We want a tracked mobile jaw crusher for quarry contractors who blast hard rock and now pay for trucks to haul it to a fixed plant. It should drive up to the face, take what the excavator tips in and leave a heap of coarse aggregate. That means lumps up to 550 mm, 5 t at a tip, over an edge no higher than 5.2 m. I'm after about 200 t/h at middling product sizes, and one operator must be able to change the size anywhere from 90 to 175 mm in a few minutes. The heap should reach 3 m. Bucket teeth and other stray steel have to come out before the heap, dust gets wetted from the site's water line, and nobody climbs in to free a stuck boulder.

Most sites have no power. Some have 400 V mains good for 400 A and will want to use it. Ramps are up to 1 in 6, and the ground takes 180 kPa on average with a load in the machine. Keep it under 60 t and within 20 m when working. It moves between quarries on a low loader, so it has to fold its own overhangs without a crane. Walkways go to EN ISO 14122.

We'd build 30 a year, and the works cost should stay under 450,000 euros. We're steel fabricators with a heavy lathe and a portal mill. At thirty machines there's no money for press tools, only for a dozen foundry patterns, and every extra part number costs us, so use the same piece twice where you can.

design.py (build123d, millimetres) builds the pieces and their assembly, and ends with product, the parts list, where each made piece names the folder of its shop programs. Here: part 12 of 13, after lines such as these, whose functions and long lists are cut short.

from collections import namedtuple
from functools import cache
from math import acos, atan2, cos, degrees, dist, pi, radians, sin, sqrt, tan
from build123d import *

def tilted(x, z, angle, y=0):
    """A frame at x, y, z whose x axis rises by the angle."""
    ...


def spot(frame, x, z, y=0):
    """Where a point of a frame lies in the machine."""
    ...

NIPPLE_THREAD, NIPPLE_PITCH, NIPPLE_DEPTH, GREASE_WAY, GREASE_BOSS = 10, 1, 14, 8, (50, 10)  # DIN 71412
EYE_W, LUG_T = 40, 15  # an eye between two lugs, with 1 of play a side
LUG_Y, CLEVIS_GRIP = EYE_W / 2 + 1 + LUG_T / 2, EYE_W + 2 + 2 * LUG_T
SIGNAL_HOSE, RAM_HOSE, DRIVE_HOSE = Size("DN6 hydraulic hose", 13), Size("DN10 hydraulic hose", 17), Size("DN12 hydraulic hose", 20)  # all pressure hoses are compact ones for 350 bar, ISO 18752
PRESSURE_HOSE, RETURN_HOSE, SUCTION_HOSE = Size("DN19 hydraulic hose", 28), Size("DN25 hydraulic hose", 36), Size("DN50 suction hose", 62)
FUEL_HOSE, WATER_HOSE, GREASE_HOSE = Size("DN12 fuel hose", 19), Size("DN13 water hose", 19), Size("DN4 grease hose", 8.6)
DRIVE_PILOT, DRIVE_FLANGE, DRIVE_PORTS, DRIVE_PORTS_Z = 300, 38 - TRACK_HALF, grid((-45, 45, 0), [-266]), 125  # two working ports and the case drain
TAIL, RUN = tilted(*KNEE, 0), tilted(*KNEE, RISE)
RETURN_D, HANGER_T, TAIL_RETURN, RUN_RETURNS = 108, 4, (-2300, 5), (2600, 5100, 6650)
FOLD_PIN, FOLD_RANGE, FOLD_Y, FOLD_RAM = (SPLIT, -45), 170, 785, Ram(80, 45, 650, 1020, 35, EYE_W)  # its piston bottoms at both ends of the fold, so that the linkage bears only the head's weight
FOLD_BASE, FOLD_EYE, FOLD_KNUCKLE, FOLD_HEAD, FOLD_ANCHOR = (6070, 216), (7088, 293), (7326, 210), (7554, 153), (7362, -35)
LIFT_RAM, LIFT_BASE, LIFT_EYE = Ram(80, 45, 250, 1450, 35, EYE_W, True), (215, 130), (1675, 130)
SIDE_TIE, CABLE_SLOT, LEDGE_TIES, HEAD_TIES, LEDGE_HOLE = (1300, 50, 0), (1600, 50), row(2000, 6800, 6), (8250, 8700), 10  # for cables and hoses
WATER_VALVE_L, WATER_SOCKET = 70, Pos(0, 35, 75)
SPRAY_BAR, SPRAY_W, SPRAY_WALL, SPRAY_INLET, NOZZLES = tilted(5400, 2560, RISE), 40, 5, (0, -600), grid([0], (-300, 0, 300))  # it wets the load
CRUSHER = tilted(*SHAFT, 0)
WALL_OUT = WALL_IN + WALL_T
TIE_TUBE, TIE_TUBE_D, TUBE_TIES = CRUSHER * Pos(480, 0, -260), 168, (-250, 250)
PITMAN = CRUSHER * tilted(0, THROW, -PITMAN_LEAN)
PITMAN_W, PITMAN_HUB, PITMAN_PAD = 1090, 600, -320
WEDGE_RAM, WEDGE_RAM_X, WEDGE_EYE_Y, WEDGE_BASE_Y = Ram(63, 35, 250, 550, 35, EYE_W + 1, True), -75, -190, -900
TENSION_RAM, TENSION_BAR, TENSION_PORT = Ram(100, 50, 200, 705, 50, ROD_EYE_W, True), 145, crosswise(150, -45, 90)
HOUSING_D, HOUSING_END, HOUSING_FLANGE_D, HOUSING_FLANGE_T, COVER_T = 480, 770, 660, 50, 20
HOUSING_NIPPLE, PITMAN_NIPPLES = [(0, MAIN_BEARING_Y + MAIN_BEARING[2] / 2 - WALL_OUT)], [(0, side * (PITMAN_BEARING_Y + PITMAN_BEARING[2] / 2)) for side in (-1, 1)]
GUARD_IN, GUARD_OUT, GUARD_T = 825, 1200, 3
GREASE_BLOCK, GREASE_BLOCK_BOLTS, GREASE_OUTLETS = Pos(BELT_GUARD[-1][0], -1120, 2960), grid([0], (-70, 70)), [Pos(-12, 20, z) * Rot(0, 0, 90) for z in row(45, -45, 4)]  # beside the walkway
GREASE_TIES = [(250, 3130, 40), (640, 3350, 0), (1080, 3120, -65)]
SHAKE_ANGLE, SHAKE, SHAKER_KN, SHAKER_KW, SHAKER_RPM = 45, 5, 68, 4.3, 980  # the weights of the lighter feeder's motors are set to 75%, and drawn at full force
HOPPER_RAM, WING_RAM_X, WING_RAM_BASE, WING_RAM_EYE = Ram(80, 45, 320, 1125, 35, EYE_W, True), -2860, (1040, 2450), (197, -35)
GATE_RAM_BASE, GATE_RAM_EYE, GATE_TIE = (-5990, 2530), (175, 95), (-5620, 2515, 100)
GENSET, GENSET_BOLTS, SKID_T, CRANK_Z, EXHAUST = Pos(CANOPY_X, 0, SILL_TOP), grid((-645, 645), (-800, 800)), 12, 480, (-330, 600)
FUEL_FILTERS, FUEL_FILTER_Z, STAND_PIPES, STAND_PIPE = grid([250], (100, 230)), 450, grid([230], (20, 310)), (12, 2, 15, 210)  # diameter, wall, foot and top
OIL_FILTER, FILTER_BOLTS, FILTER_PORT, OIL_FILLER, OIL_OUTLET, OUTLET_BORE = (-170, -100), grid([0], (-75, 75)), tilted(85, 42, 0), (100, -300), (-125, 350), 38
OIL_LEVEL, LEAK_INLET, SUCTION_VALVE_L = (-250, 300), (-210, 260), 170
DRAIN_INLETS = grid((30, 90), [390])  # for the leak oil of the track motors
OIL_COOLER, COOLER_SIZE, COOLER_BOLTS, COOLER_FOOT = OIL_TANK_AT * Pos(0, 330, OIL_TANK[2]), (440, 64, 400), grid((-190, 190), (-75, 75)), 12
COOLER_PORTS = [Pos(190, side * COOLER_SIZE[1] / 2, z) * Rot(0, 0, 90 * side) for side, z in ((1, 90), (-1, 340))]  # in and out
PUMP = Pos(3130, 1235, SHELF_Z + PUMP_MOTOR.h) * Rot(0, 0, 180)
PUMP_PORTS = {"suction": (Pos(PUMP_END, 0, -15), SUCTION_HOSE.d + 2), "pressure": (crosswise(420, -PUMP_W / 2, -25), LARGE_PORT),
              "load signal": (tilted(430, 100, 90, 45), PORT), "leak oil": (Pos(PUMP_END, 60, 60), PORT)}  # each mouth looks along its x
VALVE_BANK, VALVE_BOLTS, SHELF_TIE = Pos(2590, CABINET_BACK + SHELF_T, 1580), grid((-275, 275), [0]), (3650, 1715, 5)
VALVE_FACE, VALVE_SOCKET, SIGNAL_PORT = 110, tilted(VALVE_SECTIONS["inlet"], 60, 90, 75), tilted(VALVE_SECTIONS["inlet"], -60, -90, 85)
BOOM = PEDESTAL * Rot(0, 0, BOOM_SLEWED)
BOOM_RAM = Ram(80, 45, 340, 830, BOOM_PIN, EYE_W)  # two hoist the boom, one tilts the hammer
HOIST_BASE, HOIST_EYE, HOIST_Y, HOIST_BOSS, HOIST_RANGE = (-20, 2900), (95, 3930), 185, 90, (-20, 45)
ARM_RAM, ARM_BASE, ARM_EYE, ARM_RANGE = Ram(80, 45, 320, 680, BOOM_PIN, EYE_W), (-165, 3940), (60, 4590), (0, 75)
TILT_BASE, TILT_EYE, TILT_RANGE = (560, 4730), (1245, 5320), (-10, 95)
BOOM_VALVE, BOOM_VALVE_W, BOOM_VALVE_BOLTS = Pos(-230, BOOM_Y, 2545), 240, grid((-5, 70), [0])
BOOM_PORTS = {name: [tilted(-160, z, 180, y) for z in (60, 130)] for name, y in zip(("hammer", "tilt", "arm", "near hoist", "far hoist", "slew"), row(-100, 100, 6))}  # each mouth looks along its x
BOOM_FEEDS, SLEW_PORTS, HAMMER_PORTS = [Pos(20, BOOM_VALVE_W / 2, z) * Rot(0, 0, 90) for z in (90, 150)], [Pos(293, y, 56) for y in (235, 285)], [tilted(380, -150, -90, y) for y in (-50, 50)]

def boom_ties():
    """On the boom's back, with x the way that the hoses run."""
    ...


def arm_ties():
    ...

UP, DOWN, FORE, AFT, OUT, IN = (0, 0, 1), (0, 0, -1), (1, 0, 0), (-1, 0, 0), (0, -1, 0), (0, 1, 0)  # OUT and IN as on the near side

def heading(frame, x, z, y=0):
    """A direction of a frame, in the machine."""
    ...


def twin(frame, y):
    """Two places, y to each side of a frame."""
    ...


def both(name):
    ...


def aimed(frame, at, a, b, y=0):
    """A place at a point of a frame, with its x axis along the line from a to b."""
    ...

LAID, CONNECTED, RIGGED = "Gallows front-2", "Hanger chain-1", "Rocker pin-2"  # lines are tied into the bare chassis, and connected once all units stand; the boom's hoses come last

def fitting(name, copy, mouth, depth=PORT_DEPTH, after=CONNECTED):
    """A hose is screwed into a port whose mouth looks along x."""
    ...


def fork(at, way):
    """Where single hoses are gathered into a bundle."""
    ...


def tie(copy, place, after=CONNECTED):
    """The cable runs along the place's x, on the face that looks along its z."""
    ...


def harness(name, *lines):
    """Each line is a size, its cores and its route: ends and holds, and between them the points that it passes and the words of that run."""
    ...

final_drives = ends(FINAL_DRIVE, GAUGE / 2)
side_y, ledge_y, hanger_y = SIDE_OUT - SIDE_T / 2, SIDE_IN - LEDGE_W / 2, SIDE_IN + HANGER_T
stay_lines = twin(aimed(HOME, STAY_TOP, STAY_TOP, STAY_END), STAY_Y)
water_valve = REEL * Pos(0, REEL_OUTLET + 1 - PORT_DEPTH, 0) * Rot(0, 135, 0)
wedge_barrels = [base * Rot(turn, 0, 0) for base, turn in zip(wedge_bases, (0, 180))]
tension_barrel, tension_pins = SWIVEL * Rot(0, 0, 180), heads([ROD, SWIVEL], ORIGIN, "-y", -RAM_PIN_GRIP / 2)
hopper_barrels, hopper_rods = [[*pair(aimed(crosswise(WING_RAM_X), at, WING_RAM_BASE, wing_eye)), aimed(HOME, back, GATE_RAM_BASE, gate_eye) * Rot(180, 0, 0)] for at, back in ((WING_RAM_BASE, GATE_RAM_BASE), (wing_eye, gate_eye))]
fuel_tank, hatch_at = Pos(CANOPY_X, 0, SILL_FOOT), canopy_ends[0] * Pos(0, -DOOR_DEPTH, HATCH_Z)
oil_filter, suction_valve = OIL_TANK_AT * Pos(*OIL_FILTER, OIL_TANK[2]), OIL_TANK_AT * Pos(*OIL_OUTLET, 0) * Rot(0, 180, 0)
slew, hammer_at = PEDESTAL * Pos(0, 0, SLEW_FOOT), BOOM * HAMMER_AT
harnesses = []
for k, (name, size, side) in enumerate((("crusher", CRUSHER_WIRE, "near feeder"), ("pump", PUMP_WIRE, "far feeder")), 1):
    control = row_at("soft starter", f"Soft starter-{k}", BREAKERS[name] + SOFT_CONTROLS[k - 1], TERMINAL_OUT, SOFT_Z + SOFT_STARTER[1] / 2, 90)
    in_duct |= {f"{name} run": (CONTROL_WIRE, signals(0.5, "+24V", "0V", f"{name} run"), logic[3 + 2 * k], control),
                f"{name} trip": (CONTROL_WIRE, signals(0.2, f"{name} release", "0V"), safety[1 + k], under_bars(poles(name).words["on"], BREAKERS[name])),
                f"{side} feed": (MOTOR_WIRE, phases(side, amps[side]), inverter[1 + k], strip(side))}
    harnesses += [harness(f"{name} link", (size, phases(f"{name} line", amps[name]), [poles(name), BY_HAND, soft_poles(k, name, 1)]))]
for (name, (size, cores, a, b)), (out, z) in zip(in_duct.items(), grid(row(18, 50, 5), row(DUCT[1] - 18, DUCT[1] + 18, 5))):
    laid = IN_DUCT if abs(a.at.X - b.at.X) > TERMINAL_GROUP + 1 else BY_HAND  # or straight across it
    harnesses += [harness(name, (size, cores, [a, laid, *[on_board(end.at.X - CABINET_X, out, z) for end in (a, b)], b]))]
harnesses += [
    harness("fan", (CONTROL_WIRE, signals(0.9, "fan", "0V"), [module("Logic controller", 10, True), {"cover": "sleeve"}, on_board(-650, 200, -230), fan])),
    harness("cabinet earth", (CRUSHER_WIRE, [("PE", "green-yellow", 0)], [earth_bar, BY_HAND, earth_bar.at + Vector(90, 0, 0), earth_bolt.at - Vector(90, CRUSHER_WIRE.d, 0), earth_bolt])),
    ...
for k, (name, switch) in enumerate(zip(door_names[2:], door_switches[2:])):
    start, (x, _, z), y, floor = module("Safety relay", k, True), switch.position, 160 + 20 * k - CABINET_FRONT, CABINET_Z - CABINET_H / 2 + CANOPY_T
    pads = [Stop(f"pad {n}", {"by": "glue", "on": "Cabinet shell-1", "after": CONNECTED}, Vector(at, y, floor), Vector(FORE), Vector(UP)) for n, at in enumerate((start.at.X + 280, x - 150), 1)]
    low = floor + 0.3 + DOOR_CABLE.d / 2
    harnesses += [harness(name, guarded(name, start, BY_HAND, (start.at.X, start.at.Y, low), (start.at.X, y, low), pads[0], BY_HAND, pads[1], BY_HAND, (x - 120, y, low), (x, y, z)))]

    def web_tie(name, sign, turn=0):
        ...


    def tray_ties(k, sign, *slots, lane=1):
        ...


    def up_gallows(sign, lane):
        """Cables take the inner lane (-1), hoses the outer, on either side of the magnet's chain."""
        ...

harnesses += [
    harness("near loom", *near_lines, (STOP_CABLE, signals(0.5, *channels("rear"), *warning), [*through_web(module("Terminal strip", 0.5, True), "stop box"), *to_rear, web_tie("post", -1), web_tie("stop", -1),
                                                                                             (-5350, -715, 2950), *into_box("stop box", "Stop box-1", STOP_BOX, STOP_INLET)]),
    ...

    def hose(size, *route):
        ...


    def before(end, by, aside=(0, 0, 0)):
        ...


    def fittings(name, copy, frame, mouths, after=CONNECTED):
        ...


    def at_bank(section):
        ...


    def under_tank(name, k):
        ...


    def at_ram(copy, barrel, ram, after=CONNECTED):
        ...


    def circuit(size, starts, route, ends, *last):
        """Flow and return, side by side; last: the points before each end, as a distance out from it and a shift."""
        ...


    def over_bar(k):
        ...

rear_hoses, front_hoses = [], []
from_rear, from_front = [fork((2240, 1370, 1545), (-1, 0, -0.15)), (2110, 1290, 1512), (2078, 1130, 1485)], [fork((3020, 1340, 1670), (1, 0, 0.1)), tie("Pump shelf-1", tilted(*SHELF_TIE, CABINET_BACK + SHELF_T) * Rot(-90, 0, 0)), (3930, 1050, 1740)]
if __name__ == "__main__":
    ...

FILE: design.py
    for k, (side, sign) in enumerate((("near", -1), ("far", 1))):
        behind, ahead = from_rear + over_bar(0)[:2 - sign], from_front + over_bar(1)[:2 - sign]
        aft = [*behind, (2200, behind[-1].at.Y - 220, 1430), (2220, 720 * sign - 80, 1320), web_tie("knee", sign), (1790, 805 * sign, 1090), *tray_ties(0, sign, 0, 2, 4, 6, lane=0), (-1225, 800 * sign, 1055)]
        to_hopper = [*aft, (-1440, 800 * sign, 1300), (-1630, 800 * sign, 1570), *tray_ties(1, sign, 0, 2, lane=0)]
        *working_ports, drain = fittings(f"{side} track", f"Final drive case-{k + 1}", final_drives[k], [tilted(x, DRIVE_PORTS_Z, 90, y) for x, y in DRIVE_PORTS], f"Final drive case-{k + 1}")
        to_drive, through_window = [*aft, web_tie("drive", sign)], [(230, (70, -235 * sign, 0)), (170, (0, -155 * sign, 0))]
        rear_hoses += circuit(DRIVE_HOSE, at_bank(f"{side} track"), to_drive, working_ports, *through_window)
        rear_hoses += circuit(SIGNAL_HOSE, [under_tank(f"{side} drain", k)], to_drive, [drain], *through_window)
        rear_hoses += circuit(RAM_HOSE, at_bank(f"{side} wing"), [*to_hopper, web_tie("wing", sign), (WING_RAM_X, 705 * sign, 2350)], at_ram(f"Hopper barrel-{k + 1}", hopper_barrels[k], HOPPER_RAM), (170,))
        rear_hoses += circuit(RAM_HOSE, at_bank("wedges")[2 * k:], [*behind, (2040, behind[-1].at.Y - 125, 1600), (1750, 640 * sign, 1950), (1500, 770 * sign, 2090)], at_ram(f"Wedge barrel-{k + 1}", wedge_barrels[k], WEDGE_RAM, "@crusher"), (200,))
        front_hoses += circuit(RAM_HOSE, at_bank("conveyor lift")[2 * k:], [*ahead, (4110, ahead[-1].at.Y - 150, 1790), (4480, 780 * sign, 1770), web_tie("lift", sign), (5290, 720 * sign, 1790), (5530, 790 * sign, 2170), *up_gallows(sign, 1),
                                                                            (6560, 985 * sign, 3380), (6790, 995 * sign, 3660)], at_ram(f"Lift barrel-{k + 1}", stay_lines[k] * tilted(*LIFT_BASE, 0), LIFT_RAM), (130, (-90, 35 * sign, 45)))
        under_ledge = [tie(f"Conveyor ledge-{k + 1}", RUN * Pos(s, sign * (ledge_y - 12), 0) * Rot(180, 0, 0)) for s in LEDGE_TIES[1:4]]
        to_fold = [*ahead, (3880 - 25 * sign, ahead[-1].at.Y - 120, 1770), (3820, 715 * sign - 25, 1700), (3970, 800 * sign, 1540), web_tie("fold", sign), (4200, 730 * sign, 1120), (4450, 710 * sign, 1020), *under_ledge,
                   spot(RUN, RUN_RETURNS[1], -22, 640 * sign), spot(RUN, 5740, -25, 690 * sign), spot(RUN, 5850, 90, 705 * sign), spot(RUN, 5930, 330, 740 * sign)]
        base, gland_end = at_ram(f"Fold barrel-{k + 1}", aimed(RUN, FOLD_BASE, FOLD_BASE, FOLD_EYE, sign * FOLD_Y), FOLD_RAM)
        front_hoses += [hose(RAM_HOSE, at_bank("head fold")[2 * k], *to_fold, before(base, 110, heading(RUN, -50, 0)), base),
                        hose(RAM_HOSE, at_bank("head fold")[2 * k + 1], *to_fold, spot(RUN, 6400, 370, 750 * sign), before(gland_end, 110, heading(RUN, -90, 0)), gland_end)]
        if side == "near":
            rear_hoses += circuit(DRIVE_HOSE, at_bank("boom"), [*aft[:-2], (100, -740, 1250), (-140, -700, 1850)], fittings("boom feed", "Boom valve-1", BOOM_VALVE, BOOM_FEEDS, "Boom valve-1"), (490, (0, 0, -170)), (200,))
        else:
            rear_hoses += circuit(SIGNAL_HOSE, at_bank("tension"), [*behind, (2030, 440, 1570), (1750, 370, 1580), (1350, 340, 1520)], fittings("tension", "Tension barrel-1", tension_barrel, [TENSION_PORT], "@crusher"), (190, (50, 0, -10)))
            rear_hoses += circuit(RAM_HOSE, at_bank("hopper back"), [*to_hopper, *tray_ties(1, sign, 5, 7, lane=0), web_tie("gate", sign), (-5480, 640, 1830), (-5570, 170, 2130),
                                                                     tie("Gate ram arm-2", tilted(*GATE_TIE, LUG_Y + LUG_T / 2) * Rot(-90, 0, 0))], at_ram("Hopper barrel-3", hopper_barrels[2], HOPPER_RAM))

    def on_side(x, z, y):
        return spot(BOOM, x, z, y)

    def at_lever(name):
        return fittings(f"{name} port", "Boom valve-1", BOOM_VALVE, BOOM_PORTS[name], RIGGED)

    back, belly = [[tie(copy, BOOM * place, RIGGED) for place in places] for copy, places in (("Boom back-1", boom_ties()), ("Arm belly-1", arm_ties()))]
    slewing = [fork((-570, -1480, 2560), (-0.3, -0.85, -0.45)), (-640, -1770, 2230), (-800, -2000, 2130), (-980, -2000, 2530), (-1270, -1780, 2850), back[0]]  # the loop lets the turret slew
    over_knee = [*slewing, back[1], on_side(-190, 3870, -80), back[2], on_side(20, 4530, -160), on_side(170, 4690, -170), on_side(430, 4540, -165), on_side(660, 4440, -120), belly[0]]
    boom_hoses = [*circuit(RAM_HOSE, at_lever("arm"), [*slewing, back[1], on_side(-300, 3950, 30)], at_ram("Arm barrel-1", aimed(BOOM, ARM_BASE, ARM_BASE, ARM_EYE), ARM_RAM, RIGGED), (110, (0, 0, -50))),
                  *circuit(RAM_HOSE, at_lever("tilt"), [*over_knee, on_side(1120, 4660, -110), on_side(1090, 4820, -155), on_side(900, 5010, -150)], at_ram("Boom barrel-3", aimed(BOOM, TILT_BASE, TILT_BASE, TILT_EYE), BOOM_RAM, RIGGED), (110, heading(BOOM, 0, 0, -85))),
                  *circuit(DRIVE_HOSE, at_lever("hammer"), [*over_knee, belly[1], on_side(1830, 4730, 0)], fittings("hammer", "Hammer-1", hammer_at, HAMMER_PORTS, RIGGED))]
    for k, (name, sign) in enumerate(zip(both("hoist"), (-1, 1)), 1):
        boom_hoses += circuit(RAM_HOSE, at_lever(name), [*slewing, on_side(-330, 3560, 90 * sign), on_side(-350, 3560, 220 * sign)], at_ram(f"Boom barrel-{k}", aimed(BOOM, HOIST_BASE, HOIST_BASE, HOIST_EYE, sign * HOIST_Y), BOOM_RAM, RIGGED))

    pump = {name: fitting("pump", "Pump set-1", PUMP * mouth) for name, (mouth, _) in PUMP_PORTS.items()}
    (tank_port, pump_port), (track_port, _), (hot, cooled) = at_bank("inlet"), at_bank("far track"), fittings("cooler", "Oil cooler-1", OIL_COOLER, COOLER_PORTS)
    singles = {"suction": hose(SUCTION_HOSE, fitting("tank", "Suction valve-1", suction_valve * tilted(0, SUCTION_VALVE_L, 90)), (2370, 1215, 1320), pump["suction"]),
               "pressure": hose(PRESSURE_HOSE, pump["pressure"], (2708, 1470, 1380), pump_port),
               "load signal": hose(SIGNAL_HOSE, fitting("bank", "Main valve bank-1", VALVE_BANK * SIGNAL_PORT), pump["load signal"]),
               "leak oil": hose(RAM_HOSE, pump["leak oil"], (2380, 1100, 1380), under_tank("tank", len(DRAIN_INLETS))),
               "return": hose(RETURN_HOSE, tank_port, (2690, 1400, 1760), (2620, 1430, 2250), hot),
               "cooled oil": hose(RETURN_HOSE, cooled, (2580, 860, 2560), fitting("filter", "Oil filter-1", oil_filter * FILTER_PORT)),
               "water": hose(WATER_HOSE, fitting("valve", "Water valve-1", water_valve * Pos(0, WATER_VALVE_L, 0) * Rot(0, 0, 90)), (5290, -570, 3100), fitting("bar", "Spray bar-1", SPRAY_BAR * tilted(0, SPRAY_W / 2, 90, SPRAY_INLET[1]), 0)),
               **dict(zip(("slew left", "slew right"), circuit(RAM_HOSE, at_lever("slew"), [], fittings("motor", "Slew housing-1", slew, SLEW_PORTS, RIGGED)))),
               **{name: hose(FUEL_HOSE, fitting("tank", f"Stand pipe-{k + 1}", fuel_tank * tilted(STAND_PIPES[k][0], STAND_PIPE[3], 90, STAND_PIPES[k][1]), 0, "Stand pipe-2"), fitting("filter", "Diesel generator-1", GENSET * tilted(x, FUEL_FILTER_Z, -90, y)))
                  for k, (name, (x, y)) in enumerate(zip(("fuel", "fuel return"), FUEL_FILTERS))}}
    on_guard = [fork(spot(GREASE_BLOCK, -22, 0, 230), IN), (20, -760, 2980), *[tie("Belt guard back-1", tilted(*at, -GUARD_IN) * Rot(-90, 0, 0), "Belt guard back-1") for at in GREASE_TIES]]
    over_tube = [*on_guard, (1150, -740, 2920), (1150, -560, 2800), *[tie("Tie tube-1", TIE_TUBE * Pos(0, y, TIE_TUBE_D / 2) * Rot(0, 0, 90), "@pitman") for y in TUBE_TIES]]
    frame_ports, jaw_ports = [[fitting(name, copy, frame * tilted(GREASE_WAY / 2, d / 2 + GREASE_BOSS[1], 90), 0, "@pitman") for name, copy, frame in zip(both(bearing), copies, frames)] for bearing, copies, frames, d in (
        ("frame bearing", ["Bearing housing-1", "Bearing housing-2"], twin(CRUSHER, WALL_OUT + HOUSING_NIPPLE[0][1]), HOUSING_D), ("jaw bearing", 2 * ["Pitman-1"], twin(PITMAN, PITMAN_NIPPLES[1][1]), PITMAN_HUB))]
    grease_routes = [[*on_guard[:3], (430, -760, 3250), (600, -690, 3240), frame_ports[0]],
                     [*on_guard, (1140, -700, 2990), (1120, -520, 3050), (1010, -430, 3280), (850, -412, 3340), jaw_ports[0]],
                     [*over_tube, (1130, 450, 2800), (1100, 440, 3080), (1000, 415, 3300), (850, 412, 3340), jaw_ports[1]],
                     [*over_tube, (1140, 520, 2790), (1130, 690, 2970), (950, 730, 3220), (720, 690, 3240), frame_ports[1]]]
    harnesses += [harness("grease lines", *[hose(GREASE_HOSE, outlet, *route) for outlet, route in zip(fittings("outlet", "Grease block-1", GREASE_BLOCK, GREASE_OUTLETS, "@crusher"), grease_routes)])]
    harnesses += [harness("rear hoses", *rear_hoses), harness("front hoses", *front_hoses), harness("boom hoses", *boom_hoses), *[harness(f"{name} hose", line) for name, line in singles.items()]]

    wedged = dict.fromkeys(("rear wedge", "front wedge"), 75)

    def working(seconds, **moves):
        """The flywheels' tops turn toward the feed, so that the die closes on its way down."""
        shakers = dict.fromkeys(both("feeder shaker") + both("prescreen shaker"), 180 * seconds)
        return {"move": {"eccentric shaft": -360 * seconds, "head drum": 115 * seconds, "magnet drum": 105 * seconds, **shakers, **wedged,
                         **dict.fromkeys(("feeder", "prescreen"), SHAKE * (-1) ** seconds), **moves}, "seconds": 1, "steady": True}

    product = {
        "name": "Tracked jaw crusher", "yearly": 30,
